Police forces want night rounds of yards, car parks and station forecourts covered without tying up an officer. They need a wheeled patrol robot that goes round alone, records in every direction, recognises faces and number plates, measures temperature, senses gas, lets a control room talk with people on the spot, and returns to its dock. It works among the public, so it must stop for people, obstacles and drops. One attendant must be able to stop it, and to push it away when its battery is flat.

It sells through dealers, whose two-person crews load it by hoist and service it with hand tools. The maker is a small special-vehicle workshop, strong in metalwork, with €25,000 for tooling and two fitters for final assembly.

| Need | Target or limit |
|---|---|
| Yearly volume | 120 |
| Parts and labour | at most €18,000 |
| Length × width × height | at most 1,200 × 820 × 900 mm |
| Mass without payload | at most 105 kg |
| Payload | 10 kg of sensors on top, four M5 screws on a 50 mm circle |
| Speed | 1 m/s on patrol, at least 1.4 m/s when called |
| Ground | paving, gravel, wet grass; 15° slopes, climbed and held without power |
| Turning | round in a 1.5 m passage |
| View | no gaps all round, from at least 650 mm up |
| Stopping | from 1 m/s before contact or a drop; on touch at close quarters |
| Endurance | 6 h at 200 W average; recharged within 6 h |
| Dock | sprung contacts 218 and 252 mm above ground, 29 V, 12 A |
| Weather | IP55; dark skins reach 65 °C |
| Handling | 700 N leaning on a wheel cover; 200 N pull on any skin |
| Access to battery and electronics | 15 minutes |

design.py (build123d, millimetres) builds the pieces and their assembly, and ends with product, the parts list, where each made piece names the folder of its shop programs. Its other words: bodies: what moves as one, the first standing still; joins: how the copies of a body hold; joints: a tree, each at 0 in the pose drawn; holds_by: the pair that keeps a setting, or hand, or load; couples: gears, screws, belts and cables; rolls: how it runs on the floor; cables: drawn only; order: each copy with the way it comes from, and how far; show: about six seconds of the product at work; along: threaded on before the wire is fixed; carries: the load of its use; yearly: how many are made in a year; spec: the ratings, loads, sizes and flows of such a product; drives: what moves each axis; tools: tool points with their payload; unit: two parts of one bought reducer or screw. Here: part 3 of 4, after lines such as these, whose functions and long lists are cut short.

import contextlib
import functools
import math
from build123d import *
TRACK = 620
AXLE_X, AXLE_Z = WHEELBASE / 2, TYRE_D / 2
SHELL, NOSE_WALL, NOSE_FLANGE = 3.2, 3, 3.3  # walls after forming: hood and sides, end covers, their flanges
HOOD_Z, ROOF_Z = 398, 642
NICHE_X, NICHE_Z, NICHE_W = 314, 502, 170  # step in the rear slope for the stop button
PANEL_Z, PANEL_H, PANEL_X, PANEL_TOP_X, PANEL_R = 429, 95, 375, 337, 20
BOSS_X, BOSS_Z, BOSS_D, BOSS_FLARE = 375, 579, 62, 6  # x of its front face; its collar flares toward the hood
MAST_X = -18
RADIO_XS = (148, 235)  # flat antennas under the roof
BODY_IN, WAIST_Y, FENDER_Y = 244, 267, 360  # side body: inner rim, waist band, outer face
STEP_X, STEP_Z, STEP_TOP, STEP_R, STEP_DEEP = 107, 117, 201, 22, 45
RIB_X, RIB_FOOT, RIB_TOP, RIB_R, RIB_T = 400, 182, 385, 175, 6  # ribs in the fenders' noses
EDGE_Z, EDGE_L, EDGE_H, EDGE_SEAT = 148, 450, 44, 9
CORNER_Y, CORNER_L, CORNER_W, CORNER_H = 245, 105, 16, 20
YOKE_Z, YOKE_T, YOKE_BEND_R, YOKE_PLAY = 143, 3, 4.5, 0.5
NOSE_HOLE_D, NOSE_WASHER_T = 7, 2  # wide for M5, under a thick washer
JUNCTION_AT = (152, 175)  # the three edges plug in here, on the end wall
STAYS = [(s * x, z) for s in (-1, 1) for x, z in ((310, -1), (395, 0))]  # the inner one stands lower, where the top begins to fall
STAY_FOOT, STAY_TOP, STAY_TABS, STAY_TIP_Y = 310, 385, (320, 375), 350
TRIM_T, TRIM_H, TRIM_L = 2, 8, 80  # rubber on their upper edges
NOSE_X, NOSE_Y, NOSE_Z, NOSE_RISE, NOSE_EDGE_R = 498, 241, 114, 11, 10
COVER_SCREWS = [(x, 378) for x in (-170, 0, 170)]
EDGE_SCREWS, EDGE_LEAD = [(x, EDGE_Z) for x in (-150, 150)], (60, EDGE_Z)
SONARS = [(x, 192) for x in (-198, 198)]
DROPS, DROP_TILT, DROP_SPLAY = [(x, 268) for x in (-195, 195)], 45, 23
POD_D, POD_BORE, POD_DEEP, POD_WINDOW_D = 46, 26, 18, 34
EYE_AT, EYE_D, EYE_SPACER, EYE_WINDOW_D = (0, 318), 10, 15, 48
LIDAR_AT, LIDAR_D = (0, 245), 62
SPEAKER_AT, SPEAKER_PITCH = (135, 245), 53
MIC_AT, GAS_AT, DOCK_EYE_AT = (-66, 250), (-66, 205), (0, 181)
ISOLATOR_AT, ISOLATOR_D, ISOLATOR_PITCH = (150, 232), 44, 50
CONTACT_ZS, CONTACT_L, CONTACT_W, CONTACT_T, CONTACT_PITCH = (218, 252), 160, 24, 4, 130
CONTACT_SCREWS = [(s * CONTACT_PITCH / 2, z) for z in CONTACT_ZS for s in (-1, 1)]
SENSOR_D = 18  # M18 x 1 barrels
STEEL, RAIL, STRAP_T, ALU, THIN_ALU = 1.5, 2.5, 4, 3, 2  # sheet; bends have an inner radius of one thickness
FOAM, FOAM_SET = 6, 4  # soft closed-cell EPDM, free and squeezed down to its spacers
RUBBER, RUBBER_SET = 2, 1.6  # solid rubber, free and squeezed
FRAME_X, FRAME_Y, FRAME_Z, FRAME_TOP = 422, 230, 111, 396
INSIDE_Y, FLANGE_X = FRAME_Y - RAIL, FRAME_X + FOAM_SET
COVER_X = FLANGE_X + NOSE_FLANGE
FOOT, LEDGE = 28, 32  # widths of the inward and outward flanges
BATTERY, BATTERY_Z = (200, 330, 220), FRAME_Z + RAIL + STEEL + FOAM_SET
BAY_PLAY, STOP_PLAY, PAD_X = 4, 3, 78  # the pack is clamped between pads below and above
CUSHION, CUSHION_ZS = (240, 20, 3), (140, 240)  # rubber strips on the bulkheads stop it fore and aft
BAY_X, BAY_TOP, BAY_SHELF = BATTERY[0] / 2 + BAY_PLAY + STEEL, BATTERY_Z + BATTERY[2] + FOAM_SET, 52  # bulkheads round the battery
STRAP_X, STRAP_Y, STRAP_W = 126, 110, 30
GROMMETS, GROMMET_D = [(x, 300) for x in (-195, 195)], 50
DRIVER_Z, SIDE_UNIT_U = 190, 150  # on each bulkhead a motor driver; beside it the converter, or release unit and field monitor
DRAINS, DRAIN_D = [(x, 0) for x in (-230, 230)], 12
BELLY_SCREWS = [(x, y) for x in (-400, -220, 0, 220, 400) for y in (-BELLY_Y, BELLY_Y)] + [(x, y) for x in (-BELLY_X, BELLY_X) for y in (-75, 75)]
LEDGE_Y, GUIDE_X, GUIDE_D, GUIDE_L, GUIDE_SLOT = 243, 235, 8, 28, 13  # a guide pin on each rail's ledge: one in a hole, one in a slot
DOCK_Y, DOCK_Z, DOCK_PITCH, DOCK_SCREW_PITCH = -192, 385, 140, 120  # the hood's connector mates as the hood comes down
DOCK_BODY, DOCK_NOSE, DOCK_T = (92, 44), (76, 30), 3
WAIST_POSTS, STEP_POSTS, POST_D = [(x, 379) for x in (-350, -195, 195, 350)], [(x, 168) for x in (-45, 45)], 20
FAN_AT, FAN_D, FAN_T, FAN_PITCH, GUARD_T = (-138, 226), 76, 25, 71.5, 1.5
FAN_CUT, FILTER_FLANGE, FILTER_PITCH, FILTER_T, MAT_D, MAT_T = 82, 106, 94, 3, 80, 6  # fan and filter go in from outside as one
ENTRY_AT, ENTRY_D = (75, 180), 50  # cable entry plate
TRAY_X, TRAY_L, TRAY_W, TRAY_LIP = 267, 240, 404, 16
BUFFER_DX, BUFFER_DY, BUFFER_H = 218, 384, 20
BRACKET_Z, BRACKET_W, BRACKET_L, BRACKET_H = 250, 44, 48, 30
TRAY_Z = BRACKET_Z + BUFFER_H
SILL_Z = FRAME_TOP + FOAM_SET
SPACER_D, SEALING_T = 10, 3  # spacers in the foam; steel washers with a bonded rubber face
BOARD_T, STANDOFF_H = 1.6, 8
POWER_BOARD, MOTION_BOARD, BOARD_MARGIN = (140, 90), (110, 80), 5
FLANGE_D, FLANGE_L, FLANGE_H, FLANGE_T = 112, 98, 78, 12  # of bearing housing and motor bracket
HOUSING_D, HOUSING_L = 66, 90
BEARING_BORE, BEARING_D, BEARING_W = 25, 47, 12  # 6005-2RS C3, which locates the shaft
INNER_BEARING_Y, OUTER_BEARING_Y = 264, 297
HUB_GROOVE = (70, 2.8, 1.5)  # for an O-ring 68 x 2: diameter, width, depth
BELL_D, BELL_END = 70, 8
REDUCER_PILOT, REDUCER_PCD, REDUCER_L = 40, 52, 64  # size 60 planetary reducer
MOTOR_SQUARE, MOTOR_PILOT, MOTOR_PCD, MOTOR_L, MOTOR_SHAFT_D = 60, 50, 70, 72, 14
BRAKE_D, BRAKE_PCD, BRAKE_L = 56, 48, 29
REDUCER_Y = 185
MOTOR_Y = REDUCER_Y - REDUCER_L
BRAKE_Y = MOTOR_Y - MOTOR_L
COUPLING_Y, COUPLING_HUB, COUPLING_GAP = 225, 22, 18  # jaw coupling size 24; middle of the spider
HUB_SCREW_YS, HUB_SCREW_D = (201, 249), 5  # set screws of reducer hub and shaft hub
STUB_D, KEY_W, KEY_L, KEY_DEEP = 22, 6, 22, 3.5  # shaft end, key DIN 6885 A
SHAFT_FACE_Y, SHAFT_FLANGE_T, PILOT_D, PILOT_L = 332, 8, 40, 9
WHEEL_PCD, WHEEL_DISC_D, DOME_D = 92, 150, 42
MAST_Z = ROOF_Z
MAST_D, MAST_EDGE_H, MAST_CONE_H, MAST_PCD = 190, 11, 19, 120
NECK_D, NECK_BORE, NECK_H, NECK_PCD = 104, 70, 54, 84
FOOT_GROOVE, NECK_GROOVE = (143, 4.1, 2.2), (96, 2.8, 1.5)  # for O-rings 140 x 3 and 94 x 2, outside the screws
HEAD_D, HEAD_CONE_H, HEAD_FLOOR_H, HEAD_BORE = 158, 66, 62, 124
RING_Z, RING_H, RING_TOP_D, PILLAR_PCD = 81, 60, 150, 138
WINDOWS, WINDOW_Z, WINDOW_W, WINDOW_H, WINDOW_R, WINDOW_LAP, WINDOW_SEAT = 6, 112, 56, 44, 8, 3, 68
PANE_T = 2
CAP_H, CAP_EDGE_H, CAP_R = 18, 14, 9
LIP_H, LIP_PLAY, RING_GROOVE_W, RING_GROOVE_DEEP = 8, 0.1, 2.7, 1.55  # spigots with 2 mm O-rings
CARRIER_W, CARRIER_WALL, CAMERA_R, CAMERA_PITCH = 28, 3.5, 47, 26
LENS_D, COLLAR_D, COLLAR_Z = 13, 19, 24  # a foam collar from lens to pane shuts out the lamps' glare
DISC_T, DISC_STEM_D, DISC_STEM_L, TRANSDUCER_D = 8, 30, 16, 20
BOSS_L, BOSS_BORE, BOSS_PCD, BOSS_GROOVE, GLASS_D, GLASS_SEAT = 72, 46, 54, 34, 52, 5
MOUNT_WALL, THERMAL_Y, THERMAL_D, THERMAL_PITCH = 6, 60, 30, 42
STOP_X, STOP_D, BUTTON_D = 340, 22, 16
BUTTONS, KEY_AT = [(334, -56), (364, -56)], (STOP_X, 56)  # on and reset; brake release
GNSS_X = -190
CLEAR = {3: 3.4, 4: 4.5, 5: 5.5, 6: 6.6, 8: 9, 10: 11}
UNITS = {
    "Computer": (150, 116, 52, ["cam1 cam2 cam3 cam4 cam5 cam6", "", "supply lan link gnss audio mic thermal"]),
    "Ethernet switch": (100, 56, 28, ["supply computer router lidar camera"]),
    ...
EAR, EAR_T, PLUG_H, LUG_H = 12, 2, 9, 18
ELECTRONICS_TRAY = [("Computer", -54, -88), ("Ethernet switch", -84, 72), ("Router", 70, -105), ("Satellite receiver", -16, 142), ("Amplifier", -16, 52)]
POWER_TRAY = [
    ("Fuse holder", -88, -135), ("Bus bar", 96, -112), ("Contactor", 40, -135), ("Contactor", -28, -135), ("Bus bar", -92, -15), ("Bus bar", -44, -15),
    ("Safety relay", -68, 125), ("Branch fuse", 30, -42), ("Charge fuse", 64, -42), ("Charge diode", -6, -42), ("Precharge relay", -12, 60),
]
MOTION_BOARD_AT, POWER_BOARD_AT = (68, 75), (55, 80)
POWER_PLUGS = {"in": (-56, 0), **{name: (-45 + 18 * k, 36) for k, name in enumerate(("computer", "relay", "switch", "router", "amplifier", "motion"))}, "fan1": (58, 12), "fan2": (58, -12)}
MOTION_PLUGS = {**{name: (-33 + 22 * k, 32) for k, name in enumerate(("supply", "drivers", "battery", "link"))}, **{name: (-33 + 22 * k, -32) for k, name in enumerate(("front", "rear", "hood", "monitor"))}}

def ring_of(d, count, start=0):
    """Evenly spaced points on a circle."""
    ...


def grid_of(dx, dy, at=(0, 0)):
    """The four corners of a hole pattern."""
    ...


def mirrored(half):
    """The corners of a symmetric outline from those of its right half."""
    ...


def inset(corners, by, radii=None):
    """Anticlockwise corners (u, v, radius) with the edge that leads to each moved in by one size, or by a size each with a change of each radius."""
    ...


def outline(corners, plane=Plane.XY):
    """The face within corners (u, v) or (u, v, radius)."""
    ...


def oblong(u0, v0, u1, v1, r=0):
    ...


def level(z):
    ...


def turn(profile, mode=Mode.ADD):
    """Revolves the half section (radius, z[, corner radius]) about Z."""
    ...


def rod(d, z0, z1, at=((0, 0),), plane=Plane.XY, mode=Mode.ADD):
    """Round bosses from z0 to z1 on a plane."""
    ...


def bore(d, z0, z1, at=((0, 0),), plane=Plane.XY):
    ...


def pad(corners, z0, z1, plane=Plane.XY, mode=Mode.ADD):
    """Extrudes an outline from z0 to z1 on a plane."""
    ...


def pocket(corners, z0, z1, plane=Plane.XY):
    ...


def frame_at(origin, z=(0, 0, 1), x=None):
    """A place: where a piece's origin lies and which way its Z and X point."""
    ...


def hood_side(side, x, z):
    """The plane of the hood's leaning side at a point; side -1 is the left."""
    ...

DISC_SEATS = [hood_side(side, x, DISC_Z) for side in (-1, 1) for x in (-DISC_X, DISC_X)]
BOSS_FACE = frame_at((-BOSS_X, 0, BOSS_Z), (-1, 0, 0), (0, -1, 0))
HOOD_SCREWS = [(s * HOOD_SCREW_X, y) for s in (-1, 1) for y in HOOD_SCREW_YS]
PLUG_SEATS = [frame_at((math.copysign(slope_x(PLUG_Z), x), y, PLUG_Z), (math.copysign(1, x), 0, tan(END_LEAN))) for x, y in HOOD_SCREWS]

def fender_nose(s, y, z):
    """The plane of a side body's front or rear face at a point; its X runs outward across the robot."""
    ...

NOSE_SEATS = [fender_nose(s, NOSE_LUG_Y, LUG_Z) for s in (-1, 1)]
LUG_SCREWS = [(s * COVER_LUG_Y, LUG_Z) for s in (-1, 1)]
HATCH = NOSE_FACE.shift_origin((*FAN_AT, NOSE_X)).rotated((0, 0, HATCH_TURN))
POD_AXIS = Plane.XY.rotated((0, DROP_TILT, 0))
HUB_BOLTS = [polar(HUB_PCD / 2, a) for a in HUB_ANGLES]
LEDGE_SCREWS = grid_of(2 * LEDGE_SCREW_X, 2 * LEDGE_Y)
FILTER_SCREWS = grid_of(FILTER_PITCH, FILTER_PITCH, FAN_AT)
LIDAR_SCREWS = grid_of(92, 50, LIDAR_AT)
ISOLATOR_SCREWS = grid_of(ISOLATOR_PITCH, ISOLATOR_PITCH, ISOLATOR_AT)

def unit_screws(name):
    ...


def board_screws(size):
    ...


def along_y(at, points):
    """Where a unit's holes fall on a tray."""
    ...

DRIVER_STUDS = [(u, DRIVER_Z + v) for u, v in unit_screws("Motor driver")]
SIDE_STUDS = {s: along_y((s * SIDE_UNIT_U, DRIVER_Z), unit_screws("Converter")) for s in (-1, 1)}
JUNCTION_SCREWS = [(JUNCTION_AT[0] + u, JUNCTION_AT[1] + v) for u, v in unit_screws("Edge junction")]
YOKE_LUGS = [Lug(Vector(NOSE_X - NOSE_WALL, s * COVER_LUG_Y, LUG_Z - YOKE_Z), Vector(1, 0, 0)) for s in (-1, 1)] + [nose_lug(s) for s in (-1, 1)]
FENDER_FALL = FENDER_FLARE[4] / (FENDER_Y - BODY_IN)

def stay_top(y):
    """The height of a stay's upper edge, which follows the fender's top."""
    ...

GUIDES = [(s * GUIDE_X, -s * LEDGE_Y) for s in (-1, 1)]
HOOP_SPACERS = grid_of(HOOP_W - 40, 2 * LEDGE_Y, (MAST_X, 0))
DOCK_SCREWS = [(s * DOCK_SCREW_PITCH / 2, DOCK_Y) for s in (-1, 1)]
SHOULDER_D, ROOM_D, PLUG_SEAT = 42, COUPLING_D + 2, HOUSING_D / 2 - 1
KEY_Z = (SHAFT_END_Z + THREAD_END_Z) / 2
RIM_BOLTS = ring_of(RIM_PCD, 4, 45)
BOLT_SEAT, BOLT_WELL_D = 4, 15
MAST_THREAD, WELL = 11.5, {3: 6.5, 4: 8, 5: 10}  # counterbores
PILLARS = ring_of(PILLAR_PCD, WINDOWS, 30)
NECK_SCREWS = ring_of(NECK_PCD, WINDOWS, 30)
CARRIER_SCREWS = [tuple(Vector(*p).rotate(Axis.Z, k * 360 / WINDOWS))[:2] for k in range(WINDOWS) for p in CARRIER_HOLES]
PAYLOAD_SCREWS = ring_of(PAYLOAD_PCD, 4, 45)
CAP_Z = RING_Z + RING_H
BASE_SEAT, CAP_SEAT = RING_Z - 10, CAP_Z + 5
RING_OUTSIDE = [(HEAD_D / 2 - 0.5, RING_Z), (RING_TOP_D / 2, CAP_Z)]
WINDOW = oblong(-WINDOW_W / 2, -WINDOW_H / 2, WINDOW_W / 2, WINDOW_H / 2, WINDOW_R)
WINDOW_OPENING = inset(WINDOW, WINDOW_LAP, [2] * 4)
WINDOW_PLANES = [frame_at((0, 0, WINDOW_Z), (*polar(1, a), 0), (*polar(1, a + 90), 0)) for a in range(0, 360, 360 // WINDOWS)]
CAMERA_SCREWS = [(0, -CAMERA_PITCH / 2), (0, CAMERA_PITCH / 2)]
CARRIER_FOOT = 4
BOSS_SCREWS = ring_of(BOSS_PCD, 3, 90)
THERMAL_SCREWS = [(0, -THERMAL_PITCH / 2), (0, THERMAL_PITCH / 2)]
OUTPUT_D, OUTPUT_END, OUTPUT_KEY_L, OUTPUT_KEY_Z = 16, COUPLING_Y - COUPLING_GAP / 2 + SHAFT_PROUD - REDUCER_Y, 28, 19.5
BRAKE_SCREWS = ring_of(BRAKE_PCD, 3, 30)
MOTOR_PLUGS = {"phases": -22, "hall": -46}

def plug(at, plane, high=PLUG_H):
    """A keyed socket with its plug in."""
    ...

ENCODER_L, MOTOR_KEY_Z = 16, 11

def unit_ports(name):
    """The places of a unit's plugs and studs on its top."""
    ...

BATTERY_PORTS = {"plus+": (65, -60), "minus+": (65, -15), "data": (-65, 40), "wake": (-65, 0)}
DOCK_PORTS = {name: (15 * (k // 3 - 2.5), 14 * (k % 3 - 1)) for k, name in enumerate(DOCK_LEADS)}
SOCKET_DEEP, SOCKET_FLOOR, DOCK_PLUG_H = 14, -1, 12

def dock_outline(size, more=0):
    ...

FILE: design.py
def make_hood_connector():
    with BuildPart() as connector:
        pad(dock_outline((DOCK_SCREW_PITCH + 14, 24)), 0, DOCK_T)
        pad(dock_outline(DOCK_BODY), 0, DOCK_PLUG_H)
        pad(dock_outline(DOCK_NOSE), DOCK_Z + SOCKET_FLOOR + 1 - SILL_Z - ALU, 0)
        chamfer(connector.edges().group_by(Axis.Z)[0], 1)
        bore(CLEAR[4], 0, DOCK_T, [(x, 0) for x, _ in DOCK_SCREWS])
        for at in DOCK_PORTS.values():
            plug(at, level(DOCK_PLUG_H))
    return connector.part


def make_fan():
    """The air leaves past its struts, at z = 0."""
    with BuildPart() as fan:
        pad(oblong(-40, -40, 40, 40, 4), 0, FAN_T)
        bore(FAN_D, 0, FAN_T)
        bore(4.3, 0, FAN_T, grid_of(FAN_PITCH, FAN_PITCH))
        rod(35, 0, FAN_T - 2)
        with PolarLocations(27, 4, 45):
            Box(24, 4, 3, align=(Align.CENTER, Align.CENTER, Align.MIN))
        with Locations((0, 0, 13)):
            with PolarLocations(26, 7):
                Box(21, 19, 1.2, rotation=(40, 0, 0))
    return fan.part


def make_fan_guard():
    with BuildPart() as guard:
        for r in range(8, 39, 6):
            turn(oblong(r - 0.8, 0, r + 0.8, GUARD_T))
        with PolarLocations(25, 4, 45):
            Box(50, 2, GUARD_T, align=(Align.CENTER, Align.CENTER, Align.MIN))
        rod(8, 0, GUARD_T, grid_of(FAN_PITCH, FAN_PITCH))
        bore(CLEAR[4], 0, GUARD_T, grid_of(FAN_PITCH, FAN_PITCH))
    return guard.part


LOUVRE_Z, LOUVRE_H, LOUVRE_BARB = FILTER_T + MAT_T, 7, 0.5
LOUVRE_LEG_W, LOUVRE_LEG_T, LOUVRE_SLIT = 12, 0.8, 1  # four sprung legs, slit free of its skirt, carry the barbs


def make_filter_frame():
    """A flange that carries the fan, with a cup for the mat."""
    top = LOUVRE_Z + LOUVRE_H
    with BuildPart() as frame:
        pad(oblong(-FILTER_FLANGE / 2, -FILTER_FLANGE / 2, FILTER_FLANGE / 2, FILTER_FLANGE / 2, 6), 0, FILTER_T)
        rod(MAT_D + 5, FILTER_T, top)
        rod(9, FILTER_T, 10, grid_of(FAN_PITCH, FAN_PITCH))
        bore(MAT_D, FILTER_T, top)
        bore(MAT_D + 2 * LOUVRE_BARB + 0.2, LOUVRE_Z + 0.5, LOUVRE_Z + 3)
        for u, v in grid_of(MAT_D / 2, MAT_D / 2):  # a cross is left under the mat
            extrude(outline(oblong(u / 16, v / 16, 2 * u, 2 * v)) & Face(Wire.make_circle(FAN_D / 2)), FILTER_T, dir=(0, 0, 1), mode=Mode.SUBTRACT)
        bore(4, 0, 10, grid_of(FAN_PITCH, FAN_PITCH))
        bore(CLEAR[4], 0, FILTER_T, grid_of(FILTER_PITCH, FILTER_PITCH))
    return frame.part


def make_filter_mat():
    with BuildPart() as mat:
        rod(MAT_D - 0.4, 0, MAT_T)
    return mat.part


def make_filter_louvre():
    """It snaps into the cup, and is pulled out through the cover's hatch by its grip."""
    r = MAT_D / 2 - 0.1
    with BuildPart() as leg:
        turn([(r - LOUVRE_LEG_T, 0), (r, 0), (r, 0.3), (r + LOUVRE_BARB, 1.5), (r, 3), (r, LOUVRE_H), (r - LOUVRE_LEG_T, LOUVRE_H)])
        pad(oblong(0, -LOUVRE_LEG_W / 2, MAT_D, LOUVRE_LEG_W / 2), 0, LOUVRE_H, mode=Mode.INTERSECT)
    with BuildPart() as louvre:
        turn([(r - 1.5, 0), (r, 0), (r, LOUVRE_H), (r + 2, LOUVRE_H), (r + 2, LOUVRE_H + 2.5, 1), (0, LOUVRE_H + 2.5), (0, LOUVRE_H), (r - 1.5, LOUVRE_H)])
        with PolarLocations(r, 4):
            Box(6, LOUVRE_LEG_W + 2 * LOUVRE_SLIT, LOUVRE_H, align=(Align.CENTER, Align.CENTER, Align.MIN), mode=Mode.SUBTRACT)
        with PolarLocations(0, 4):
            add(leg.part)
        for v in range(-32, 33, 8):
            half = math.sqrt((r - 2) ** 2 - (abs(v) + 2.5) ** 2)
            pocket(oblong(-half, v - 2.5, half, v + 2.5), LOUVRE_H, LOUVRE_H + 2.5)
        pad(mirrored([(12, LOUVRE_H), (16, LOUVRE_H + 30, 6)]), -1.5, 1.5, Plane.YZ)
    return louvre.part


SENSOR_L = 34


def make_barrel_sensor():
    with BuildPart() as sensor:
        turn([(0, 2), (8, 2), (8, 2.5), (12, 2.5, 1), (12, 0), (SENSOR_D / 2, 0), (SENSOR_D / 2, -SENSOR_L), (0, -SENSOR_L)])
    return sensor.part


LIDAR_PLUGS = {"data": 22, "select": 0, "field": -22}


def make_key_switch():
    with BuildPart() as switch:
        add(make_barrel_sensor())
        pocket(oblong(-0.8, -4, 0.8, 4), -10, 2)
    return switch.part


def make_lidar():
    high = NOSE_X - FRAME_X
    with BuildPart() as lidar:
        pad(oblong(-52, -35, 52, 35, 4), 0, 3)
        pad(oblong(-39, -35, 39, 35, 8), 3, high - 10)
        turn([(0, high - 10), (LIDAR_D / 2, high - 10), (LIDAR_D / 2, high + 1), (LIDAR_D / 2 - 4, high + 1), (LIDAR_D / 2 - 4, high), (0, high)])
        bore(CLEAR[4], 0, 3, [(x - LIDAR_AT[0], y - LIDAR_AT[1]) for x, y in LIDAR_SCREWS])
        for u in LIDAR_PLUGS.values():
            plug((u, 35), Plane.XZ.offset(35))
    return lidar.part


def make_isolator():
    with BuildPart() as switch:
        pad(oblong(-32, -32, 32, 32, 6), 0, 5)
        rod(ISOLATOR_D, -6, 36)
        pad(oblong(-6, -21, 6, 21, 5), 36, 58)
        rod(9, -20, -6, [(-12, 0), (12, 0)])
        bore(CLEAR[4], 0, 5, grid_of(ISOLATOR_PITCH, ISOLATOR_PITCH))
    return switch.part


def make_speaker():
    with BuildPart() as speaker:
        pad(oblong(-33, -33, 33, 33, 6), 0, 2)
        turn([(0, 2), (30, 2), (18, 19), (22.5, 19), (22.5, 33), (0, 33)])
        turn([(0, 0), (28, 0), (8, 12), (0, 8)], Mode.SUBTRACT)
        bore(3.6, 0, 2, grid_of(SPEAKER_PITCH, SPEAKER_PITCH))
    return speaker.part


def make_contact_edge():
    with BuildPart() as edge:
        pad([(0, -12), (EDGE_H, -11, 10), (EDGE_H, 11, 10), (0, 12)], -EDGE_L / 2, EDGE_L / 2, Plane.ZY)
        bore(CLEAR[5], 0, EDGE_SEAT, [(x, 0) for x, _ in EDGE_SCREWS])
        bore(WELL[5], EDGE_SEAT, EDGE_H, [(x, 0) for x, _ in EDGE_SCREWS])
        rod(8, -8, 0, [(EDGE_LEAD[0], 0)])
    return edge.part


def make_corner_edge():
    """X runs from its lead to its outer end, which is rounded back."""
    with BuildPart() as edge:
        pad([(0, -CORNER_W / 2), (CORNER_H, 1 - CORNER_W / 2, 6), (CORNER_H, CORNER_W / 2 - 1, 6), (0, CORNER_W / 2)], -CORNER_L, 0, Plane.ZY)
        pad([(0, 0), (CORNER_L, 0), (CORNER_L, CORNER_H + 1, 16), (0, CORNER_H + 1)], -CORNER_W, CORNER_W, Plane.XZ, Mode.INTERSECT)
    return edge.part


def make_ring_terminal():
    with BuildPart() as lug:
        rod(9, 0, 1)
        pad(oblong(0, -2.5, 13, 2.5), 0, 1)
        rod(6, 1, 12, [(11, 0)])
        bore(4.3, 0, 1)
    return lug.part


TRANSDUCER_COLLAR = 4


def make_transducer():
    """Its tuned face rings free in a silicone sleeve; its collar stops on the disc's stem."""
    with BuildPart() as transducer:
        rod(TRANSDUCER_D - 0.2, -DISC_STEM_L, DISC_T - 1)
        rod(TRANSDUCER_D + 5, -DISC_STEM_L - TRANSDUCER_COLLAR, -DISC_STEM_L)
    return transducer.part


PANE_OUTSIDE = [(r - 0.3, z) for r, z in RING_OUTSIDE]
PANE_INSIDE = [(r - PANE_T, z) for r, z in reversed(PANE_OUTSIDE)]


def make_pane_bed():
    with BuildPart() as bead:
        turn(PANE_INSIDE + [(0, RING_Z), (0, CAP_Z)])
        pad(WINDOW, WINDOW_SEAT, HEAD_D, WINDOW_PLANES[0], Mode.INTERSECT)
        pocket(WINDOW_OPENING, WINDOW_SEAT, HEAD_D, WINDOW_PLANES[0])
    return bead.part


def make_pane():
    """Bent to lie flush with the ring."""
    with BuildPart() as glass:
        turn(PANE_OUTSIDE + PANE_INSIDE)
        pad(inset(WINDOW, 0.3), WINDOW_SEAT, HEAD_D, WINDOW_PLANES[0], Mode.INTERSECT)
    return glass.part


def make_lens_collar():
    """A flat foam ring 5 thick, as it sits: squeezed by a third between the lens's shoulder and the pane."""
    with BuildPart() as collar:
        turn([(r + 0.3, z) for r, z in PANE_INSIDE] + [(0, RING_Z), (0, CAP_Z)])
        rod(COLLAR_D, CAMERA_R + COLLAR_Z, HEAD_D, plane=WINDOW_PLANES[0], mode=Mode.INTERSECT)
        bore(LENS_D, CAMERA_R, HEAD_D, plane=WINDOW_PLANES[0])
    return collar.part


def make_boss_window():
    with BuildPart() as glass:
        rod(GLASS_D - 2, 0, 3)
    return glass.part


def make_zoom_camera():
    with BuildPart() as camera:
        turn([(0, -3), (BOSS_D / 2, -3), (BOSS_D / 2, 0), (20, 0), (20, 70), (16, 70), (15, 67), (0, 68)])
        bore(CLEAR[4], -3, 0, BOSS_SCREWS)
        plug((0, 0), frame_at((0, 0, -3), (0, 0, -1)))
    return camera.part


def make_thermal_camera():
    with BuildPart() as camera:
        pad(oblong(-16, -26, 16, 26, 6), -3, 0)
        turn([(0, 0), (THERMAL_D / 2, 0), (THERMAL_D / 2, 60, 1), (11, 60), (11, 58), (0, 58)])
        bore(3.2, -3, 0, THERMAL_SCREWS)
        plug((0, 0), frame_at((0, 0, -3), (0, 0, -1)))
    return camera.part


def make_ring_camera():
    """A board camera between two upright bars of infrared lamps."""
    with BuildPart() as camera:
        pad(oblong(-16, -18, 16, 18), 0, BOARD_T)
        pad(oblong(-7, -8, 7, 8), BOARD_T, 10)
        turn([(0, 10), (LENS_D / 2, 10), (LENS_D / 2, COLLAR_Z + 1.5), (5, COLLAR_Z + 1.5), (5, COLLAR_Z + 0.5), (0, COLLAR_Z + 1)])
        rod(COLLAR_D, COLLAR_Z - 2, COLLAR_Z)
        for s in (-1, 1):
            pad(oblong(s * 10, -18, s * 16, 18), BOARD_T, 22)
        rod(6, -5, 0)
        bore(2.4, 0, BOARD_T, CAMERA_SCREWS)
    return camera.part


def make_flat_antenna():
    """A strip with its socket; under the roof it stays out of the cameras' view."""
    with BuildPart() as antenna:
        pad(oblong(-15, -55, 15, 55, 4), 0, 5)
        rod(8, 5, 11)
    return antenna.part


def make_satellite_antenna():
    with BuildPart() as antenna:
        turn([(0, 0), (36, 0), (36, 18, 5), (4, 18), (4, 24), (0, 24)])
    return antenna.part


STOP_DEEP, BUTTON_DEEP = 47, 30


def make_stop_body():
    with BuildPart() as body:
        turn([(6, -13), (STOP_D / 2, -13), (STOP_D / 2, 0), (14.75, 0), (14.75, 11, 1), (6, 11)])
    return body.part


def make_stop_head():
    with BuildPart() as head:
        turn([(0, -6), (5.9, -6), (5.9, 20), (20, 20), (20, 36, 4), (8, 39), (0, 39)])
    return head.part


def make_stop_contacts():
    with BuildPart() as contacts:
        pad(oblong(-14.75, -14.75, 14.75, 14.75, 2), -19, -13)
        pad(oblong(-10, -19, 10, 19), -STOP_DEEP, -19)
    return contacts.part


def make_push_button():
    with BuildPart() as button:
        turn([(0, -BUTTON_DEEP), (BUTTON_D / 2, -BUTTON_DEEP), (BUTTON_D / 2, 0), (11, 0), (10, 2), (6.5, 2), (6.5, 3.5), (0, 3.5)])
    return button.part

# ---------------------------------------------------------------- where each copy sits, in the order of assembly
PLACES, BODIES, JOINS, STEPS, PORTS, SCREWS = {}, {"frame": []}, [], [[]], {}, {}
HOME, FLIP = Location(), Rot(180, 0, 0)
LEFT, RIGHT, FRONT, REAR = (Rot(0, 0, a) * Rot(90, 0, 0) for a in (0, 180, -90, 90))  # Y up, Z outward
SIDES, ENDS = (LEFT, RIGHT), (FRONT, REAR)
UP = Rot(-90, 0, 0)  # turns Z to Y
SUNK = Pos(0, 0, (RUBBER_SET - RUBBER) / 4)  # a flat seal is squeezed from both faces


def spots(base, points, z=0, turned=HOME):
    base = base.location if isinstance(base, Plane) else base
    return [base * Pos(u, v, z) * turned for u, v in points]


def point(place, at=(0, 0, 0)):
    return [round(v, 3) + 0.0 for v in (place * Pos(*at)).position]


def axis_of(place, sign=1):
    return [round(sign * v, 6) + 0.0 for v in place.z_axis.direction]


def copies(name, places, body="frame"):
    names = []
    for place in places if isinstance(places, list) else [places]:
        PLACES.setdefault(name, []).append(place)
        names.append(f"{name}-{len(PLACES[name])}")
    BODIES.setdefault(body, []).extend(names)
    return names


def put(names, way=None, travel=0, **how):
    STEPS[-1].append({"put": names, **({"from": way, "travel": travel} if way else {}), **how})


def fit(name, places, travel=0, body="frame", join=None, way=None):
    """Copies that come in along their own Z, from below if travel is negative; join is (copy, kind)."""
    names = copies(name, places, body)
    put(names, travel and (way or axis_of(PLACES[name][-1], math.copysign(1, travel))), abs(travel))
    JOINS.extend([n, *join] for n in names if join)
    return names[0]


def screw(standard, d, length, places, body="frame"):
    name = {"ISO4762": "Cap screw M", "ISO7380": "Button screw M", "ISO10642": "Countersunk screw M", "TAPPING": "Tapping screw "}[standard] + f"{d}x{length}"
    SCREWS[name] = (standard, d, length)
    fit(name, places, length + 35, body)


def set_screw(length, key_top, body):
    """Locks a coupling hub by bearing on its key."""
    fit(f"Set screw M{HUB_SCREW_D}x{length}", key_top * UP * Pos(0, 0, length), 40, body)


def spaced(gasket, place, travel, d, seats):
    """A foam gasket, and the spacers in its holes that the screws tighten on."""
    fit(gasket, place, travel)
    fit(f"Spacer M{d}", seats, travel)


def clinch(d, places, sheet, body="frame"):
    fit(f"Clinch nut M{d}", places, 40, body, (sheet, "press"))


@contextlib.contextmanager
def aside(name, way=None, travel=0, **how):
    """What is fitted within is built on the bench, and then put in as one."""
    STEPS.append([])
    yield
    steps = STEPS.pop()
    STEPS[-1].append({"group": name, "steps": steps})
    put(["@" + name], way, travel, **how)


def sealant(name, place, *bonded):
    bead = copies(name, place)
    put(bead, in_place="poured")
    JOINS.extend([*bead, copy, "glue"] for copy in bonded)
    return bead[0]


def saddles(holder, base, z, turned, places, from_above=False):
    """Wire saddles stuck to a face; a place is (u, v, angle)."""
    names, out = copies("Wire saddle", [base * Pos(u, v, z) * turned * Rot(0, 0, a) for u, v, a in places]), axis_of(base * turned)
    put(names, path=[[5 * v for v in out], [0, 0, 120]] if from_above else [[40 * v for v in out]])
    JOINS.extend([name, holder, "glue"] for name in names)


def port(name, place, at=(0, 0, 0), turned=HOME):
    """Where a cable leaves a piece, along Z."""
    PORTS[name] = (point(place, at), axis_of(place * turned))


def fit_unit(name, place):
    copy = fit(name, place, 80)
    for word, at in unit_ports(name).items():
        port(f"{copy} {word.rstrip('+')}", place, (*at, UNITS[name][2] + (LUG_H if word.endswith("+") else PLUG_H)))


def fit_sensor(name, face, leads=("in", "out"), wall=NOSE_WALL):
    place = face * Pos(0, 0, RUBBER_SET)
    fit("Sensor seal", face, 10)
    copy = fit(name, place, SENSOR_L + 5)
    fit("Sensor nut", face * Pos(0, 0, -wall) * FLIP, SENSOR_L)
    for k, word in enumerate(leads):
        port(f"{copy} {word}", place, (8 * k - 4 * (len(leads) - 1), 0, -SENSOR_L), FLIP)


def bracket(place, rail):
    """An angle with its nut, set in the welding jig."""
    with aside(f"bracket {len(PLACES.get('Tray bracket', [])) + 1}", axis_of(place, -1), 60):
        angle = fit("Tray bracket", place, join=(rail, "weld"))
        clinch(6, place * Pos(0, -STEEL, BUFFER_DY / 2 - INSIDE_Y) * UP * FLIP, angle)


def side_rail(name, side, way=None):
    s = axis_of(side)[1]
    with aside(name + " rail", way, 60):
        rail = fit("Side rail", side)
        clinch(6, spots(HOME, [p for p in BELLY_SCREWS if s * p[1] > FRAME_Y - FOOT], FRAME_Z + RAIL), rail)
        clinch(5, side * Pos(GUIDE_X, FRAME_TOP - RAIL, LEDGE_Y) * UP * FLIP, rail)
        for x in (a * TRAY_X + b * BUFFER_DX / 2 for a in (-1, 1) for b in (-1, 1)):
            bracket(side * Pos(x, BRACKET_Z, INSIDE_Y), rail)
        for x in (-DOCK_PITCH / 2, DOCK_PITCH / 2) if s * DOCK_Y > 0 else ():
            bracket(side * Pos(x, DOCK_Z, INSIDE_Y), rail)
        fit("Fender stay", spots(side, STAYS, 0, Rot(0, -90, 0) * Pos(0, 0, -RAIL / 2)), 30, join=(rail, "weld"), way=axis_of(side))
    return rail


def fit_fan(end):
    """The front fan draws air in and the rear one blows it out, so the front one has its struts toward the inside."""
    place, screws = end * Pos(*FAN_AT, FRAME_X), grid_of(FAN_PITCH, FAN_PITCH)
    with aside(f"fan {ENDS.index(end) + 1}", axis_of(end), 60):
        frame = fit("Filter frame", place)
        fan = fit("Fan", place * (Pos(0, 0, -FAN_T) if end is FRONT else FLIP), 40, way=axis_of(end, -1))
        fit("Fan guard", place * Pos(0, 0, -FAN_T) * FLIP, 20)
        screw("ISO4762", 4, 35, spots(place, screws, -FAN_T - GUARD_T, FLIP))
    screw("ISO7380", 4, 8, spots(end, FILTER_SCREWS, FRAME_X + FILTER_T))
    fit("Filter mat", place * Pos(0, 0, FILTER_T), 25)
    fit("Filter louvre", place * Pos(0, 0, LOUVRE_Z), 20, join=(frame, "snap"))
    port(fan, place, (0, 40, -FAN_T / 2), UP)


SIDE_UNITS = [{1: "Release unit", -1: "Field monitor"}, {1: "Converter"}]  # on the front and the rear bulkhead


def assemble_frame():
    """A MIG-welded tub. Each sheet gets its nuts while it is single; tabs and notches then locate the sheets on each other."""
    # Corner seams, tabs and the gaps between the flanges are welded shut and dressed flush; the beads are left out
    rails, bulkheads, walls, across = [side_rail("left", LEFT)], [], [], axis_of(RIGHT)
    members = [fit("Cross member", end, 20, way=across) for end in ENDS]
    for name, end, units in zip(("front", "rear"), ENDS, SIDE_UNITS):
        with aside(name + " bulkhead", path=[[0, 10, 0], [0, 0, 40], [0, 60, 0]]):
            bulkheads.append(fit("Bulkhead", end))
            studs = DRIVER_STUDS + [at for s in units for at in SIDE_STUDS[s]]
            fit("Clinch stud M4x10", spots(end, studs, BAY_X - STEEL), -40, join=(bulkheads[-1], "press"))
            clinch(6, [end * Pos(y, BAY_TOP - STEEL, STRAP_X) * UP * FLIP for y in (-STRAP_Y, STRAP_Y)], bulkheads[-1])
            for s in (-1, 1):  # the same angles stop the battery sideways
                fit("Tray bracket", end * Pos(s * (BATTERY[1] / 2 + STOP_PLAY), DRIVER_Z, BAY_X - STEEL) * Rot(0, 0, 90 * s), -30, join=(bulkheads[-1], "weld"))
    rails.append(side_rail("right", RIGHT, across))
    for name, end, s, unit_holes in zip(("Front wall", "Rear wall"), ENDS, (-1, 1), (LIDAR_SCREWS, ISOLATOR_SCREWS)):
        with aside(name.lower(), axis_of(end), 60):
            wall = fit(name, end)
            clinch(6, spots(HOME, [(x, y) for x, y in BELLY_SCREWS if s * x > 0 and abs(y) < FRAME_Y - FOOT], FRAME_Z + STEEL), wall)
            clinch(5, spots(HOME, [(x, y) for x, y in HOOD_SCREWS if s * x > 0], FRAME_TOP - STEEL, FLIP), wall)
            clinch(5, spots(end, COVER_SCREWS, FRAME_X - STEEL, FLIP), wall)
            clinch(4, spots(end, unit_holes + FILTER_SCREWS + JUNCTION_SCREWS, FRAME_X - STEEL, FLIP), wall)
            fit("Eye plate", end * Pos(0, 0, FRAME_X - STEEL - STRAP_T), -40, join=(wall, "weld"))
        walls.append(wall)
    for name, end, wall, turned in zip(("front", "rear"), ENDS, walls, (180, 0)):
        place = Pos(0, 0, YOKE_Z) * Rot(0, 0, turned)
        with aside(name + " yoke", axis_of(end), 40):
            yoke = fit("Bumper yoke", place)
            for lug in YOKE_LUGS:
                clinch(5, place * lug.seat.offset(-YOKE_T).location * FLIP, yoke)
        JOINS.append([yoke, wall, "weld"])
    JOINS.extend([wall, rail, "weld"] for wall in members + bulkheads + walls for rail in rails)
    fit("Guide pin", spots(HOME, GUIDES, FRAME_TOP), 20)
    for k, stay in enumerate(PLACES["Fender stay"], 1):
        top = Plane((STAY_TIP_Y - 3, stay_top(STAY_TIP_Y - 3), RAIL / 2), x_dir=(-1, FENDER_FALL, 0), z_dir=(FENDER_FALL, 1, 0))
        fit("Stay trim", stay * top.offset(TRIM_T).location, 15, join=(f"Fender stay-{k}", "glue"))
    for end, wall, bulkhead, units in zip(ENDS, walls, bulkheads, SIDE_UNITS):
        fit("Eye spacer", end * Pos(*EYE_AT, FRAME_X), 30)
        fit("Eye nut", end * Pos(*EYE_AT, FRAME_X + EYE_SPACER) * Rot(0, 0, 90), 30)  # its ring stands upright
        place = end * Pos(*EYE_AT, FRAME_X - STEEL - STRAP_T) * FLIP
        fit("Eye seal", place, 60)
        fit("Hexagon bolt M10x30", place * Pos(0, 0, 1.5), 60)
        fit("Grommet", spots(end, GROMMETS, BAY_X), 15, join=(bulkhead, "snap"))
        fit("Front entry plate" if end is FRONT else "Rear entry plate", spots(end, [ENTRY_AT], FRAME_X), 12, join=(wall, "snap"))
        fit("Battery pad", end * Pos(0, BATTERY_Z - FOAM_SET, PAD_X) * UP, 20, join=(bulkhead, "glue"))
        fit("Battery cushion", spots(end, [(0, z) for z in CUSHION_ZS], BAY_X - STEEL, FLIP), 20, join=(bulkhead, "glue"))
        for name, place in [("Motor driver", end * Pos(0, DRIVER_Z, BAY_X))] + [(unit, end * Pos(s * SIDE_UNIT_U, DRIVER_Z, BAY_X) * Rot(0, 0, 90)) for s, unit in units.items()]:
            fit_unit(name, place)
            fit("Locking nut M4", spots(place, unit_screws(name), EAR_T), 50)
        fit_unit("Edge junction", end * Pos(*JUNCTION_AT, FRAME_X))
        screw("ISO7380", 4, 6, spots(end, JUNCTION_SCREWS, FRAME_X + EAR_T))
        fit_fan(end)


WHEELS = {"front left": LEFT * Pos(-AXLE_X, AXLE_Z), "front right": RIGHT * Pos(AXLE_X, AXLE_Z), "rear left": LEFT * Pos(AXLE_X, AXLE_Z), "rear right": RIGHT * Pos(-AXLE_X, AXLE_Z)}


def assemble_drive(corner, axle):
    wheel, rotor, out = corner + " wheel", corner + " rotor", axis_of(axle)
    at = lambda y: axle * Pos(0, 0, y)
    with aside(corner + " drive", path=[[-7 * v for v in out], [math.copysign(15, -point(axle)[0]), 0, 0], [0, 0, 320]]):
        put(copies("Reducer case", at(REDUCER_Y)) + copies("Reducer carrier", at(REDUCER_Y), wheel) + copies("Reducer sun", at(REDUCER_Y), rotor))
        fit("Reducer key", at(REDUCER_Y + OUTPUT_KEY_Z) * Pos(0, OUTPUT_D / 2 - 3), 15, wheel, way=[0, 0, 1])
        fit("Motor bracket", at(INSIDE_Y), 60)
        screw("ISO4762", 5, 16, spots(axle, ring_of(REDUCER_PCD, 4, 45), REDUCER_Y + BELL_END))
        fit("Reducer hub", at(COUPLING_Y - COUPLING_GAP / 2), 45, wheel)
        set_screw(10, at(HUB_SCREW_YS[0]) * Pos(0, OUTPUT_D / 2 + 2), wheel)
        fit("Spider", at(COUPLING_Y), 25, wheel)
        fit("Bolt O-ring", spots(axle, HUB_BOLTS, INSIDE_Y + 1 - HUB_GROOVE[2]), 10)
        with aside(corner + " motor", axis_of(axle, -1), 30):
            put(copies("Motor stator", at(MOTOR_Y)) + copies("Motor rotor", at(MOTOR_Y), rotor))
            fit("Motor key", at(MOTOR_Y + MOTOR_KEY_Z) * Pos(0, MOTOR_SHAFT_D / 2 - 3), 15, rotor, way=[0, 0, 1])
        screw("ISO4762", 5, 16, spots(axle, ring_of(MOTOR_PCD, 4, 45), MOTOR_Y - 8, FLIP))
        fit("Brake key", at(BRAKE_Y - 5) * Pos(0, 2.8), 10, rotor, way=[0, 0, 1])
        put(copies("Brake magnet", at(BRAKE_Y)) + copies("Brake disc", at(BRAKE_Y), rotor), axis_of(axle, -1), 50)
        put(copies("Encoder case", at(BRAKE_Y - BRAKE_L)) + copies("Encoder disc", at(BRAKE_Y - BRAKE_L), rotor), axis_of(axle, -1), 25)
        screw("ISO4762", 3, 40, spots(axle, BRAKE_SCREWS, BRAKE_Y - BRAKE_L - 3, FLIP))
    for word, z in MOTOR_PLUGS.items():
        port(f"{corner} {word}", at(MOTOR_Y + z), (0, MOTOR_SQUARE / 2 + PLUG_H, 0), UP)
    port(corner + " brake", at(BRAKE_Y - 15), (0, BRAKE_D / 2 + 4, 0), UP)
    port(corner + " encoder", at(BRAKE_Y - BRAKE_L - 10), (0, 24, 0), UP)
    with aside(corner + " hub", out, 160):
        housing = fit("Bearing housing", at(FRAME_Y))
        inner = copies("Bearing inner ring", at(INNER_BEARING_Y), wheel)
        put(copies("Bearing outer ring", at(INNER_BEARING_Y)) + inner, out, 75)
        fit("Circlip", at(INNER_BEARING_Y + BEARING_W), 60)
        fit("Bearing sleeve", at(INNER_BEARING_Y + BEARING_W), 60, wheel)
        main = copies("Main bearing inner ring", at(OUTER_BEARING_Y), wheel)
        put(copies("Main bearing outer ring", at(OUTER_BEARING_Y)) + main, out, 40)
        fit("Shaft seal", at(FRAME_Y + HOUSING_L) * FLIP, -15, join=(housing, "press"))
        shaft = fit("Wheel shaft", at(SHAFT_FACE_Y), 110, wheel)  # pressed in against a tube on the inner bearing's inner ring
        JOINS.extend([ring, shaft, "press"] for ring in inner + main)
        fit("Lock nut", at(INNER_BEARING_Y) * FLIP, 45, wheel)
        fit("Shaft key", at(SHAFT_FACE_Y + KEY_Z) * Pos(0, STUB_D / 2 - KEY_DEEP), 6, wheel, way=[0, 0, 1])
        fit("Shaft hub", at(COUPLING_Y + COUPLING_GAP / 2) * Rot(0, 180, 0), 35, wheel)
        set_screw(6, at(HUB_SCREW_YS[1]) * Pos(0, STUB_D / 2 - KEY_DEEP + KEY_W), wheel)
        screw("ISO7380", 6, 8, at(HUB_SCREW_YS[1]) * Pos(0, PLUG_SEAT) * UP)  # plugs the way to the set screw
        fit("Housing O-ring", at(FRAME_Y + HUB_GROOVE[2] - 1), -15)
    screw("ISO4762", 8, 25, spots(axle, HUB_BOLTS, FRAME_Y + FLANGE_T))


def assemble_covers():
    """The rooms under the end covers are wet: they breathe and drain through their vents and open sides."""
    for name, side in zip(("left", "right"), SIDES):
        with aside(name + " side", axis_of(side), 120):
            body = fit("Side body", side)
            fit("Waist post", spots(side, WAIST_POSTS, WAIST_Y - SHELL, FLIP), 40, join=(body, "glue"))
            fit("Step post", spots(side, STEP_POSTS, FENDER_Y - STEP_DEEP - SHELL, FLIP), 90, join=(body, "glue"))
            for turned in (HOME, Pos(0, 0, 2 * BODY_IN + RIB_T) * Rot(0, 180, 0)):
                fit("Fender rib", side * turned, 30, join=(body, "glue"), way=axis_of(side, -1))
            for s in (-1, 1):  # on acrylic foam tape
                place = side * fender_nose(s, CORNER_Y, EDGE_Z).location
                port(fit("Corner edge", place, 30, join=(body, "glue")), place, (0, 0, CORNER_H / 2), Rot(0, -90, 0))
        fit("Sealing washer", spots(side, WAIST_POSTS + STEP_POSTS, INSIDE_Y, FLIP), 60)
        screw("ISO7380", 6, 20, spots(side, WAIST_POSTS + STEP_POSTS, INSIDE_Y - SEALING_T, FLIP))
        for seat in NOSE_SEATS:
            fit("Large washer M5", side * seat.location, 10)
            screw("ISO7380", 5, 12, side * seat.offset(NOSE_WASHER_T).location)
    place = FRONT * Pos(*LIDAR_AT, FRAME_X)
    lidar = fit("Lidar", place, 30)
    for word, u in LIDAR_PLUGS.items():
        port(f"{lidar} {word}", place, (u, -35 - PLUG_H, 35), UP * FLIP)
    screw("ISO7380", 4, 8, spots(FRONT, LIDAR_SCREWS, FRAME_X + 3))
    place = REAR * Pos(*ISOLATOR_AT, FRAME_X)
    fit("Isolator gasket", place * SUNK, 10)
    place *= Pos(0, 0, RUBBER_SET)
    fit("Isolator", place, 40)
    screw("ISO7380", 4, 12, spots(REAR, ISOLATOR_SCREWS, FRAME_X + RUBBER_SET + 5))
    port("Isolator-1 in", place, (-12, 0, -20), FLIP)
    port("Isolator-1 out", place, (12, 0, -20), FLIP)
    for name, end in zip(("Front cover", "Rear cover"), ENDS):
        face = lambda at: end * Pos(*at, NOSE_X)
        spaced("Cover gasket", end * Pos(0, 0, FRAME_X), 20, 5, spots(end, COVER_SCREWS, FRAME_X))
        with aside(name.lower(), axis_of(end), 120):
            cover = fit(name, end)
            edge = fit("Contact edge", face((0, EDGE_Z)), 30)
            port(edge, face(EDGE_LEAD), (0, 0, -8), FLIP)
            screw("ISO4762", 5, 20, spots(end, EDGE_SCREWS, NOSE_X + EDGE_SEAT))
            fit("Washer M5", spots(end, EDGE_SCREWS, NOSE_X - NOSE_WALL, FLIP), 15)
            fit("Locking nut M5", spots(end, EDGE_SCREWS, NOSE_X - NOSE_WALL - 1, FLIP), 15)
            fit("Filter cap", end * HATCH.location, 15, join=(cover, "snap"))
            for at in SONARS:
                fit_sensor("Ultrasonic sensor", face(at))
            for u, v in DROPS:
                place = end * Pos(u, v, NOSE_X - NOSE_WALL) * Rot(0, 0, math.copysign(DROP_SPLAY, u) - 90)
                with aside(f"pod {len(PLACES.get('Sensor pod', [])) + 1}", axis_of(end, -1), 100):
                    fit("Sensor pod", place, join=(cover, "glue"))
                    fit_sensor("Drop sensor", place * POD_AXIS.offset(-POD_DEEP).location)
            if end is FRONT:
                fit_sensor("Microphone", face(MIC_AT), ("lead",))
                fit_sensor("Gas sensor", face(GAS_AT), ("in",))
                place = face(SPEAKER_AT) * Pos(0, 0, -NOSE_WALL) * FLIP
                port(fit("Speaker", place, 60), place, (0, 0, 33))
                screw("ISO7380", 3, 10, spots(face(SPEAKER_AT), grid_of(SPEAKER_PITCH, SPEAKER_PITCH)))
                fit("Locking nut M3", spots(place, grid_of(SPEAKER_PITCH, SPEAKER_PITCH), 2), 10)
            else:
                fit_sensor("Dock eye", face(DOCK_EYE_AT), ("in",))
                fit("Service plug", face(ISOLATOR_AT), 15, join=(cover, "snap"))
                fit("Contact plate", face((0, 0)), 15)
                fit("Contact sleeve", spots(end, CONTACT_SCREWS, NOSE_X - NOSE_WALL), 20)
                fit("Charging contact", spots(end, [(0, z) for z in CONTACT_ZS], NOSE_X + CONTACT_T), 15)
                screw("ISO10642", 4, 20, spots(end, CONTACT_SCREWS, NOSE_X + 2 * CONTACT_T))
                lugs = spots(end, CONTACT_SCREWS[::2], NOSE_X - NOSE_WALL, FLIP)
                fit("Ring terminal", lugs, 15)
                washers = spots(end, CONTACT_SCREWS[1::2], NOSE_X - NOSE_WALL, FLIP)
                fit("Washer M4", washers, 15)
                fit("Locking nut M4", [lug * Pos(0, 0, 1) for lug in lugs] + [washer * Pos(0, 0, 0.8) for washer in washers], 15)
                for k, lug in enumerate(lugs, 1):
                    port(f"Ring terminal-{k}", lug, (11, 0, 12))
        fit("Washer M5", spots(end, COVER_SCREWS, COVER_X), 10)
        screw("ISO7380", 5, 14, spots(end, COVER_SCREWS, COVER_X + 1))
        fit("Washer M5", spots(end, LUG_SCREWS, NOSE_X), 10)
        screw("ISO7380", 5, 12, spots(end, LUG_SCREWS, NOSE_X + 1))


def assemble_bays():
    under = FRAME_Z - FOAM_SET
    spaced("Belly gasket", Pos(0, 0, (FRAME_Z + under - FOAM) / 2), -20, 6, spots(HOME, BELLY_SCREWS, under))
    belly = fit("Belly plate", Pos(0, 0, under - THIN_ALU), -40)
    screw("ISO7380", 6, 16, spots(HOME, BELLY_SCREWS, under - THIN_ALU, FLIP))
    fit("Drain valve", spots(HOME, DRAINS, under - THIN_ALU, FLIP), 15, join=(belly, "snap"))
    saddles("Front wall-1", FRONT, FRAME_X - STEEL, FLIP, [(88, 312, 0)])
    saddles("Bulkhead-1", FRONT, BAY_X, HOME, [(-208, 260, 0), (192, 260, 0)])
    saddles("Bulkhead-2", REAR, BAY_X, HOME, [(-180, 260, 0)])
    saddles("Rear wall-1", REAR, FRAME_X - STEEL, FLIP, [(88, 252, 0), (88, 332, 90)])
    place = Pos(0, 0, BATTERY_Z)
    fit("Battery", place, 300)
    for word, at in BATTERY_PORTS.items():
        port("Battery-1 " + word.rstrip("+"), place, (*at, BATTERY[2] + (LUG_H if word.endswith("+") else PLUG_H)))
    for k, y in enumerate((-STRAP_Y, STRAP_Y), 1):
        with aside(f"strap {k}", [0, 0, 1], 80):
            strap = fit("Battery strap", Pos(0, y, BAY_TOP))
            fit("Battery pad", Pos(0, y, BAY_TOP - FOAM), -10, join=(strap, "glue"))
    screw("ISO7380", 6, 12, spots(HOME, grid_of(2 * STRAP_X, 2 * STRAP_Y), BAY_TOP + STRAP_T))
    for name, x, units, card, size, card_at, plugs in (
        ("Electronics tray", -TRAY_X, ELECTRONICS_TRAY, "Motion board", MOTION_BOARD, MOTION_BOARD_AT, MOTION_PLUGS),
        ("Power tray", TRAY_X, POWER_TRAY, "Power board", POWER_BOARD, POWER_BOARD_AT, POWER_PLUGS),
    ):
        base = Pos(x, 0, TRAY_Z)
        fit("Buffer", spots(base, grid_of(BUFFER_DX, BUFFER_DY), -BUFFER_H), 30)
        with aside(name.lower(), [0, 0, 1], 160):
            sheet = fit(name, base)
            holes, posts = [p for unit, *at in units for p in along_y(at, unit_screws(unit))], along_y(card_at, board_screws(size))
            clinch(4, spots(base, holes, 0, FLIP), sheet)
            clinch(3, spots(base, posts, 0, FLIP), sheet)
            fit("Standoff", spots(base, posts, THIN_ALU), 15)
            place = base * Pos(*card_at, THIN_ALU + STANDOFF_H) * Rot(0, 0, 90)
            copy = fit(card, place, 30)
            screw("ISO7380", 3, 6, spots(base, posts, THIN_ALU + STANDOFF_H + BOARD_T))
            for word, (u, v) in plugs.items():
                for lead, offset in (("plus", 2.75), ("minus", -2.75)) if word == "in" else ((word, 0),):
                    port(f"{copy} {lead}", place, (u, v + offset, BOARD_T))
            for unit, *at in units:
                fit_unit(unit, base * Pos(*at, THIN_ALU) * Rot(0, 0, 90))
            screw("ISO7380", 4, 6, spots(base, holes, THIN_ALU + EAR_T))
        screw("ISO7380", 6, 8, spots(base, grid_of(BUFFER_DX, BUFFER_DY), THIN_ALU))
    place = Pos(0, DOCK_Y, DOCK_Z)
    socket = fit("Hood socket", place, 50)
    screw("ISO7380", 6, 12, spots(place, [(s * DOCK_PITCH / 2, 0) for s in (-1, 1)], DOCK_T))
    for word, at in DOCK_PORTS.items():
        port(f"{socket} {word}", place, (*at, -SOCKET_DEEP - PLUG_H), FLIP)
    saddles("Power tray-1", HOME, TRAY_Z + THIN_ALU, HOME, [(196, -8, 90)])
    saddles("Bulkhead-1", HOME, BAY_TOP, HOME, [(-124, -136, 0)])
    saddles("Bulkhead-2", HOME, BAY_TOP, HOME, [(128, -204, 90), (128, 212, 90)])
    saddles("Side rail-1", LEFT, INSIDE_Y, FLIP, [(-200, 344, 0), (204, 352, 90)])
    saddles("Side rail-2", RIGHT, INSIDE_Y, FLIP, [(12, 356, 90), (148, 356, 90)], from_above=True)


STOP_AT, MAST_AT = Pos(STOP_X, 0, NICHE_Z + RUBBER_SET), Pos(MAST_X, 0, MAST_Z)


def fit_stud(name, seat, length):
    """A button on its sealing washer; its lead leaves by the stud."""
    place = seat * Pos(0, 0, RUBBER_SET)
    fit("Panel seal", seat * SUNK, 10)
    port(fit(name, place, length + 10), place, (0, 0, -length), FLIP)


def assemble_hood():
    """Hood, mast and head are built and cabled on the bench. They go on and lift off as one, over two guide pins; no lead has to be plugged."""
    spaced("Hood gasket", Pos(0, 0, (FRAME_TOP + SILL_Z - FOAM) / 2), 30, 5, spots(HOME, HOOP_SPACERS, FRAME_TOP))
    fit("Hood spacer", spots(HOME, HOOD_SCREWS + LEDGE_SCREWS, FRAME_TOP), 30)
    with aside("hood", [0, 0, 1], 280):
        hood = fit("Hood", HOME)
        for side in (-1, 1):
            fit("Side panel", hood_side(side, 0, PANEL_Z).location, 20, join=(hood, "glue"))  # acrylic foam tape
        for seat in DISC_SEATS:
            place = seat.location * Pos(0, 0, RUBBER_SET)
            fit("Disc gasket", seat.location * SUNK, 10)
            disc = fit("Sonar disc", place, 30)
            fit("Disc nut", seat.location * Pos(0, 0, -SHELL) * FLIP, 25)
            copy = fit("Transducer", place, -40, join=(disc, "glue"))
            for word, u in (("in", -4), ("out", 4)):
                port(f"{copy} {word}", place, (u, 0, -DISC_STEM_L - TRANSDUCER_COLLAR), FLIP)
        boss, back = BOSS_FACE.location, BOSS_FACE.location * Pos(0, 0, -BOSS_L - MOUNT_WALL)
        mount = fit("Camera mount", HOME, 80, join=(hood, "glue"), way=[1, 0, 0])
        barrel = fit("Camera boss", boss, 80, join=(mount, "glue"))  # bedded in sealant, like the thermal camera
        JOINS.append([fit("Boss collar", HOME, 50, join=(hood, "glue"), way=[-1, 0, 0]), barrel, "glue"])
        fit("Boss window", boss * Pos(0, 0, -GLASS_SEAT), 15, join=(barrel, "glue"))
        port(fit("Zoom camera", back, -80), back, (0, 0, -3 - PLUG_H), FLIP)
        screw("ISO4762", 4, 16, spots(back, BOSS_SCREWS, -3, FLIP))
        place = back * Pos(-THERMAL_Y, 0)
        port(fit("Thermal camera", place, -80, join=(mount, "glue")), place, (0, 0, -3 - PLUG_H), FLIP)
        screw("TAPPING", 2.9, 13, spots(place, THERMAL_SCREWS, -3, FLIP))
        for x in RADIO_XS:
            place = Pos(x, 0, ROOF_Z - SHELL) * FLIP
            port(fit("Flat antenna", place, 40, join=(hood, "glue")), place, (0, 0, 11))
        place = Pos(GNSS_X, 0, ROOF_Z - SHELL) * FLIP
        port(fit("Satellite antenna", place, 40, join=(hood, "glue")), place, (0, 0, 24))
        fit("Stop seal", Pos(STOP_X, 0, NICHE_Z) * SUNK, 10)
        put(copies("Stop body", STOP_AT) + copies("Stop head", STOP_AT, "stop button"), [0, 0, 1], 30)
        fit("Stop nut", Pos(STOP_X, 0, NICHE_Z - SHELL) * FLIP, 20)
        contacts = fit("Stop contacts", STOP_AT, -20)
        for word, y in (("stop", -9), ("release", 9)):
            port(f"{contacts} {word}", STOP_AT, (0, y, -STOP_DEEP), FLIP)
        fit_sensor("Release switch", Pos(*KEY_AT, NICHE_Z), wall=SHELL)
        for at in BUTTONS:
            fit_stud("Push button", Pos(*at, NICHE_Z), BUTTON_DEEP)
        fit("Panel nut", [Pos(*at, NICHE_Z - SHELL) * FLIP for at in BUTTONS], 35)
        saddles(hood, HOME, ROOF_Z - SHELL, FLIP, [(-240, -64, 0), (-236, -204, 90), (-160, -188, 90), (-156, 60, 0), (-80, -160, 90), (120, -200, 90), (180, -8, 0), (216, -196, 90)])
        with aside("sill", [0, 0, -1], 260):
            sill = fit("Hood sill", HOME)
            fit("Mast hoop", Pos(MAST_X, 0, 0), 30, join=(sill, "weld"))
            fit("Captive screw", spots(HOME, HOOD_SCREWS, SILL_Z + ALU), 30)
            fit("Screw retainer", spots(HOME, HOOD_SCREWS, FRAME_TOP), -15)
            clinch(6, spots(HOME, LEDGE_SCREWS, SILL_Z + ALU), sill)
            clinch(4, spots(HOME, DOCK_SCREWS, SILL_Z, FLIP), sill)
            place = Pos(0, DOCK_Y, SILL_Z + ALU)
            connector, = copies("Hood connector", place)
            put([connector], path=[[0, 0, 19], [0, 80, 0], [0, 0, 40]])
            screw("ISO7380", 4, 8, spots(HOME, DOCK_SCREWS, SILL_Z + ALU + DOCK_T))
            for word, at in DOCK_PORTS.items():
                port(f"{connector} {word}", place, (*at, DOCK_PLUG_H + PLUG_H))
        with aside("mast", [0, 0, 1], 30):
            fit("Mast", MAST_AT)
            fit("Foot O-ring", MAST_AT * Pos(0, 0, FOOT_GROOVE[2] - 1.5), -15)
        screw("ISO4762", 5, 16, spots(MAST_AT, ring_of(MAST_PCD, 6, 30), -SHELL - ALU, FLIP))
        sealant("Sill bond", HOME, hood, sill)
        assemble_head()
    fit("Sealing washer", spots(HOME, LEDGE_SCREWS, FRAME_TOP - RAIL, FLIP), 60)
    screw("ISO7380", 6, 20, spots(HOME, LEDGE_SCREWS, FRAME_TOP - RAIL - SEALING_T, FLIP))
    for seat in PLUG_SEATS:
        fit("Hood plug", seat.location, 15, join=(hood, "snap"))


def assemble_head():
    foot = MAST_AT
    fit("Neck O-ring", foot * Pos(0, 0, NECK_H - NECK_GROOVE[2] + 1), 15)
    with aside("head", [0, 0, 1], 30):
        fit("Head base", foot)
        fit("Head O-ring", foot * Pos(0, 0, RING_Z + LIP_H / 2), 15)
        ring = fit("Window ring", foot, 30)
        screw("ISO4762", 4, 20, spots(foot, PILLARS, BASE_SEAT, FLIP))
        for plane in WINDOW_PLANES:
            place = foot * plane.location * WINDOW_PLANES[0].location.inverse()
            fit("Pane", place, 25, join=(sealant("Pane bed", place, ring), "glue"), way=axis_of(plane.location))
    screw("ISO4762", 4, 16, spots(foot, NECK_SCREWS, HEAD_FLOOR_H))
    for k, plane in enumerate(WINDOW_PLANES, 1):
        with aside(f"camera {k}", path=[[-15 * v for v in axis_of(plane.location)], [0, 0, 100]]):
            turned = foot * plane.location * WINDOW_PLANES[0].location.inverse()
            fit("Camera carrier", turned)
            place = foot * plane.offset(CAMERA_R).location
            camera = fit("Ring camera", place, 20)
            port(camera, place, (0, 0, -5), FLIP)
            screw("TAPPING", 2.2, 6.5, spots(place, CAMERA_SCREWS, BOARD_T))
            fit("Lens collar", turned, 10, join=(camera, "glue"), way=axis_of(place))
    screw("ISO4762", 3, 10, spots(foot, CARRIER_SCREWS, HEAD_FLOOR_H + CARRIER_FOOT))
    with aside("cap", [0, 0, 1], 30):
        fit("Head cap", foot)
        fit("Head O-ring", foot * Pos(0, 0, CAP_Z - LIP_H / 2), -15)
    screw("ISO4762", 3, 12, spots(foot, PILLARS, CAP_SEAT))
    fit("Set screw M5x6", spots(foot, PAYLOAD_SCREWS, CAP_Z + CAP_H), 20)  # they keep the rain out of the payload's threads


def assemble_wheel(corner, axle):
    wheel, split = corner + " wheel", axle * Pos(0, 0, SHAFT_FACE_Y + ALU)
    with aside(wheel, axis_of(axle), 150):
        inner = fit("Inner rim", split * FLIP, body=wheel)
        clinch(6, spots(split * FLIP, RIM_BOLTS, ALU), inner, wheel)
        # The tube's 1 bar drives the beads up their tapers; at its lowest point the valve is free under the belly
        tyre = fit("Tyre", axle * Pos(0, 0, TRACK / 2), 130, wheel, (inner, "press"))
        fit("Outer rim", split, 50, wheel, (tyre, "press"))
        screw("ISO7380", 6, 12, spots(split, RIM_BOLTS, ALU), wheel)
    fit("Wheel disc", split * Pos(0, 0, ALU), 40, wheel)
    screw("ISO4762", 8, 20, spots(split, ring_of(WHEEL_PCD, 4), ALU + BOLT_SEAT), wheel)


assemble_frame()
for corner, axle in WHEELS.items():
    assemble_drive(corner, axle)
assemble_covers()
assemble_bays()
assemble_hood()

for corner, axle in WHEELS.items():
    assemble_wheel(corner, axle)


# ---------------------------------------------------------------- harness
WIRES = {  # diameter, finish
    "10 red": (7, "red rubber"), "10 black": (7, "black rubber"), "6 red": (5.5, "red rubber"), "6 black": (5.5, "black rubber"),
    "2.5 red": (3.6, "red rubber"), "2.5 black": (3.6, "black rubber"), "1.3 red": (2.6, "red rubber"), "1.3 black": (2.6, "black rubber"),
    "phases": (7.5, "orange rubber"), "supply": (4.5, "brown rubber"),
    "pair": (3.5, "black rubber"), "safety": (4, "yellow rubber"), "signal": (4, "grey rubber"), "bus": (4, "purple rubber"),
    "network": (5, "blue rubber"), "coax": (2.8, "black rubber"),
}
BEND, LEAD = 3.5, 4.6  # radius of a bend, and the straight run from a plug to the first corner, in diameters


def cable(start, end, wire, moves):
    """Each move runs to a coordinate; a bare letter runs until the cable is in line with its far plug."""
    d, finish = WIRES[wire]
    (first, out), (last, back) = (map(Vector, PORTS[name]) for name in (start, end))
    corners, entry = [first, first + out * LEAD * d], last + back * LEAD * d
    for move in moves.split():
        to = {word[0]: word[1:] for word in move.split(",")}
        corners.append(Vector(*(here if k not in to else float(to[k] or there) for k, here, there in zip("xyz", corners[-1], entry))))
    corners += [entry, last]
    through = [(first, out)]
    for before, corner, after in zip(corners, corners[1:], corners[2:]):
        a, b = (corner - before).normalized(), (after - corner).normalized()
        half, r = math.radians(a.get_angle(b) / 2), BEND * d
        if half > 0.01:
            bend = [(corner - a * r * math.tan(half), a), (corner + (b - a).normalized() * r * (1 / math.cos(half) - 1), (a + b).normalized()), (corner + b * r * math.tan(half), b)]
            through += bend[(bend[0][0] - through[-1][0]).length < 2:]
    through.append((last, -back))
    return {"d": d, "finish": finish, "through": [["frame", [round(v, 2) for v in at], [round(v, 4) for v in way]] for at, way in through]}
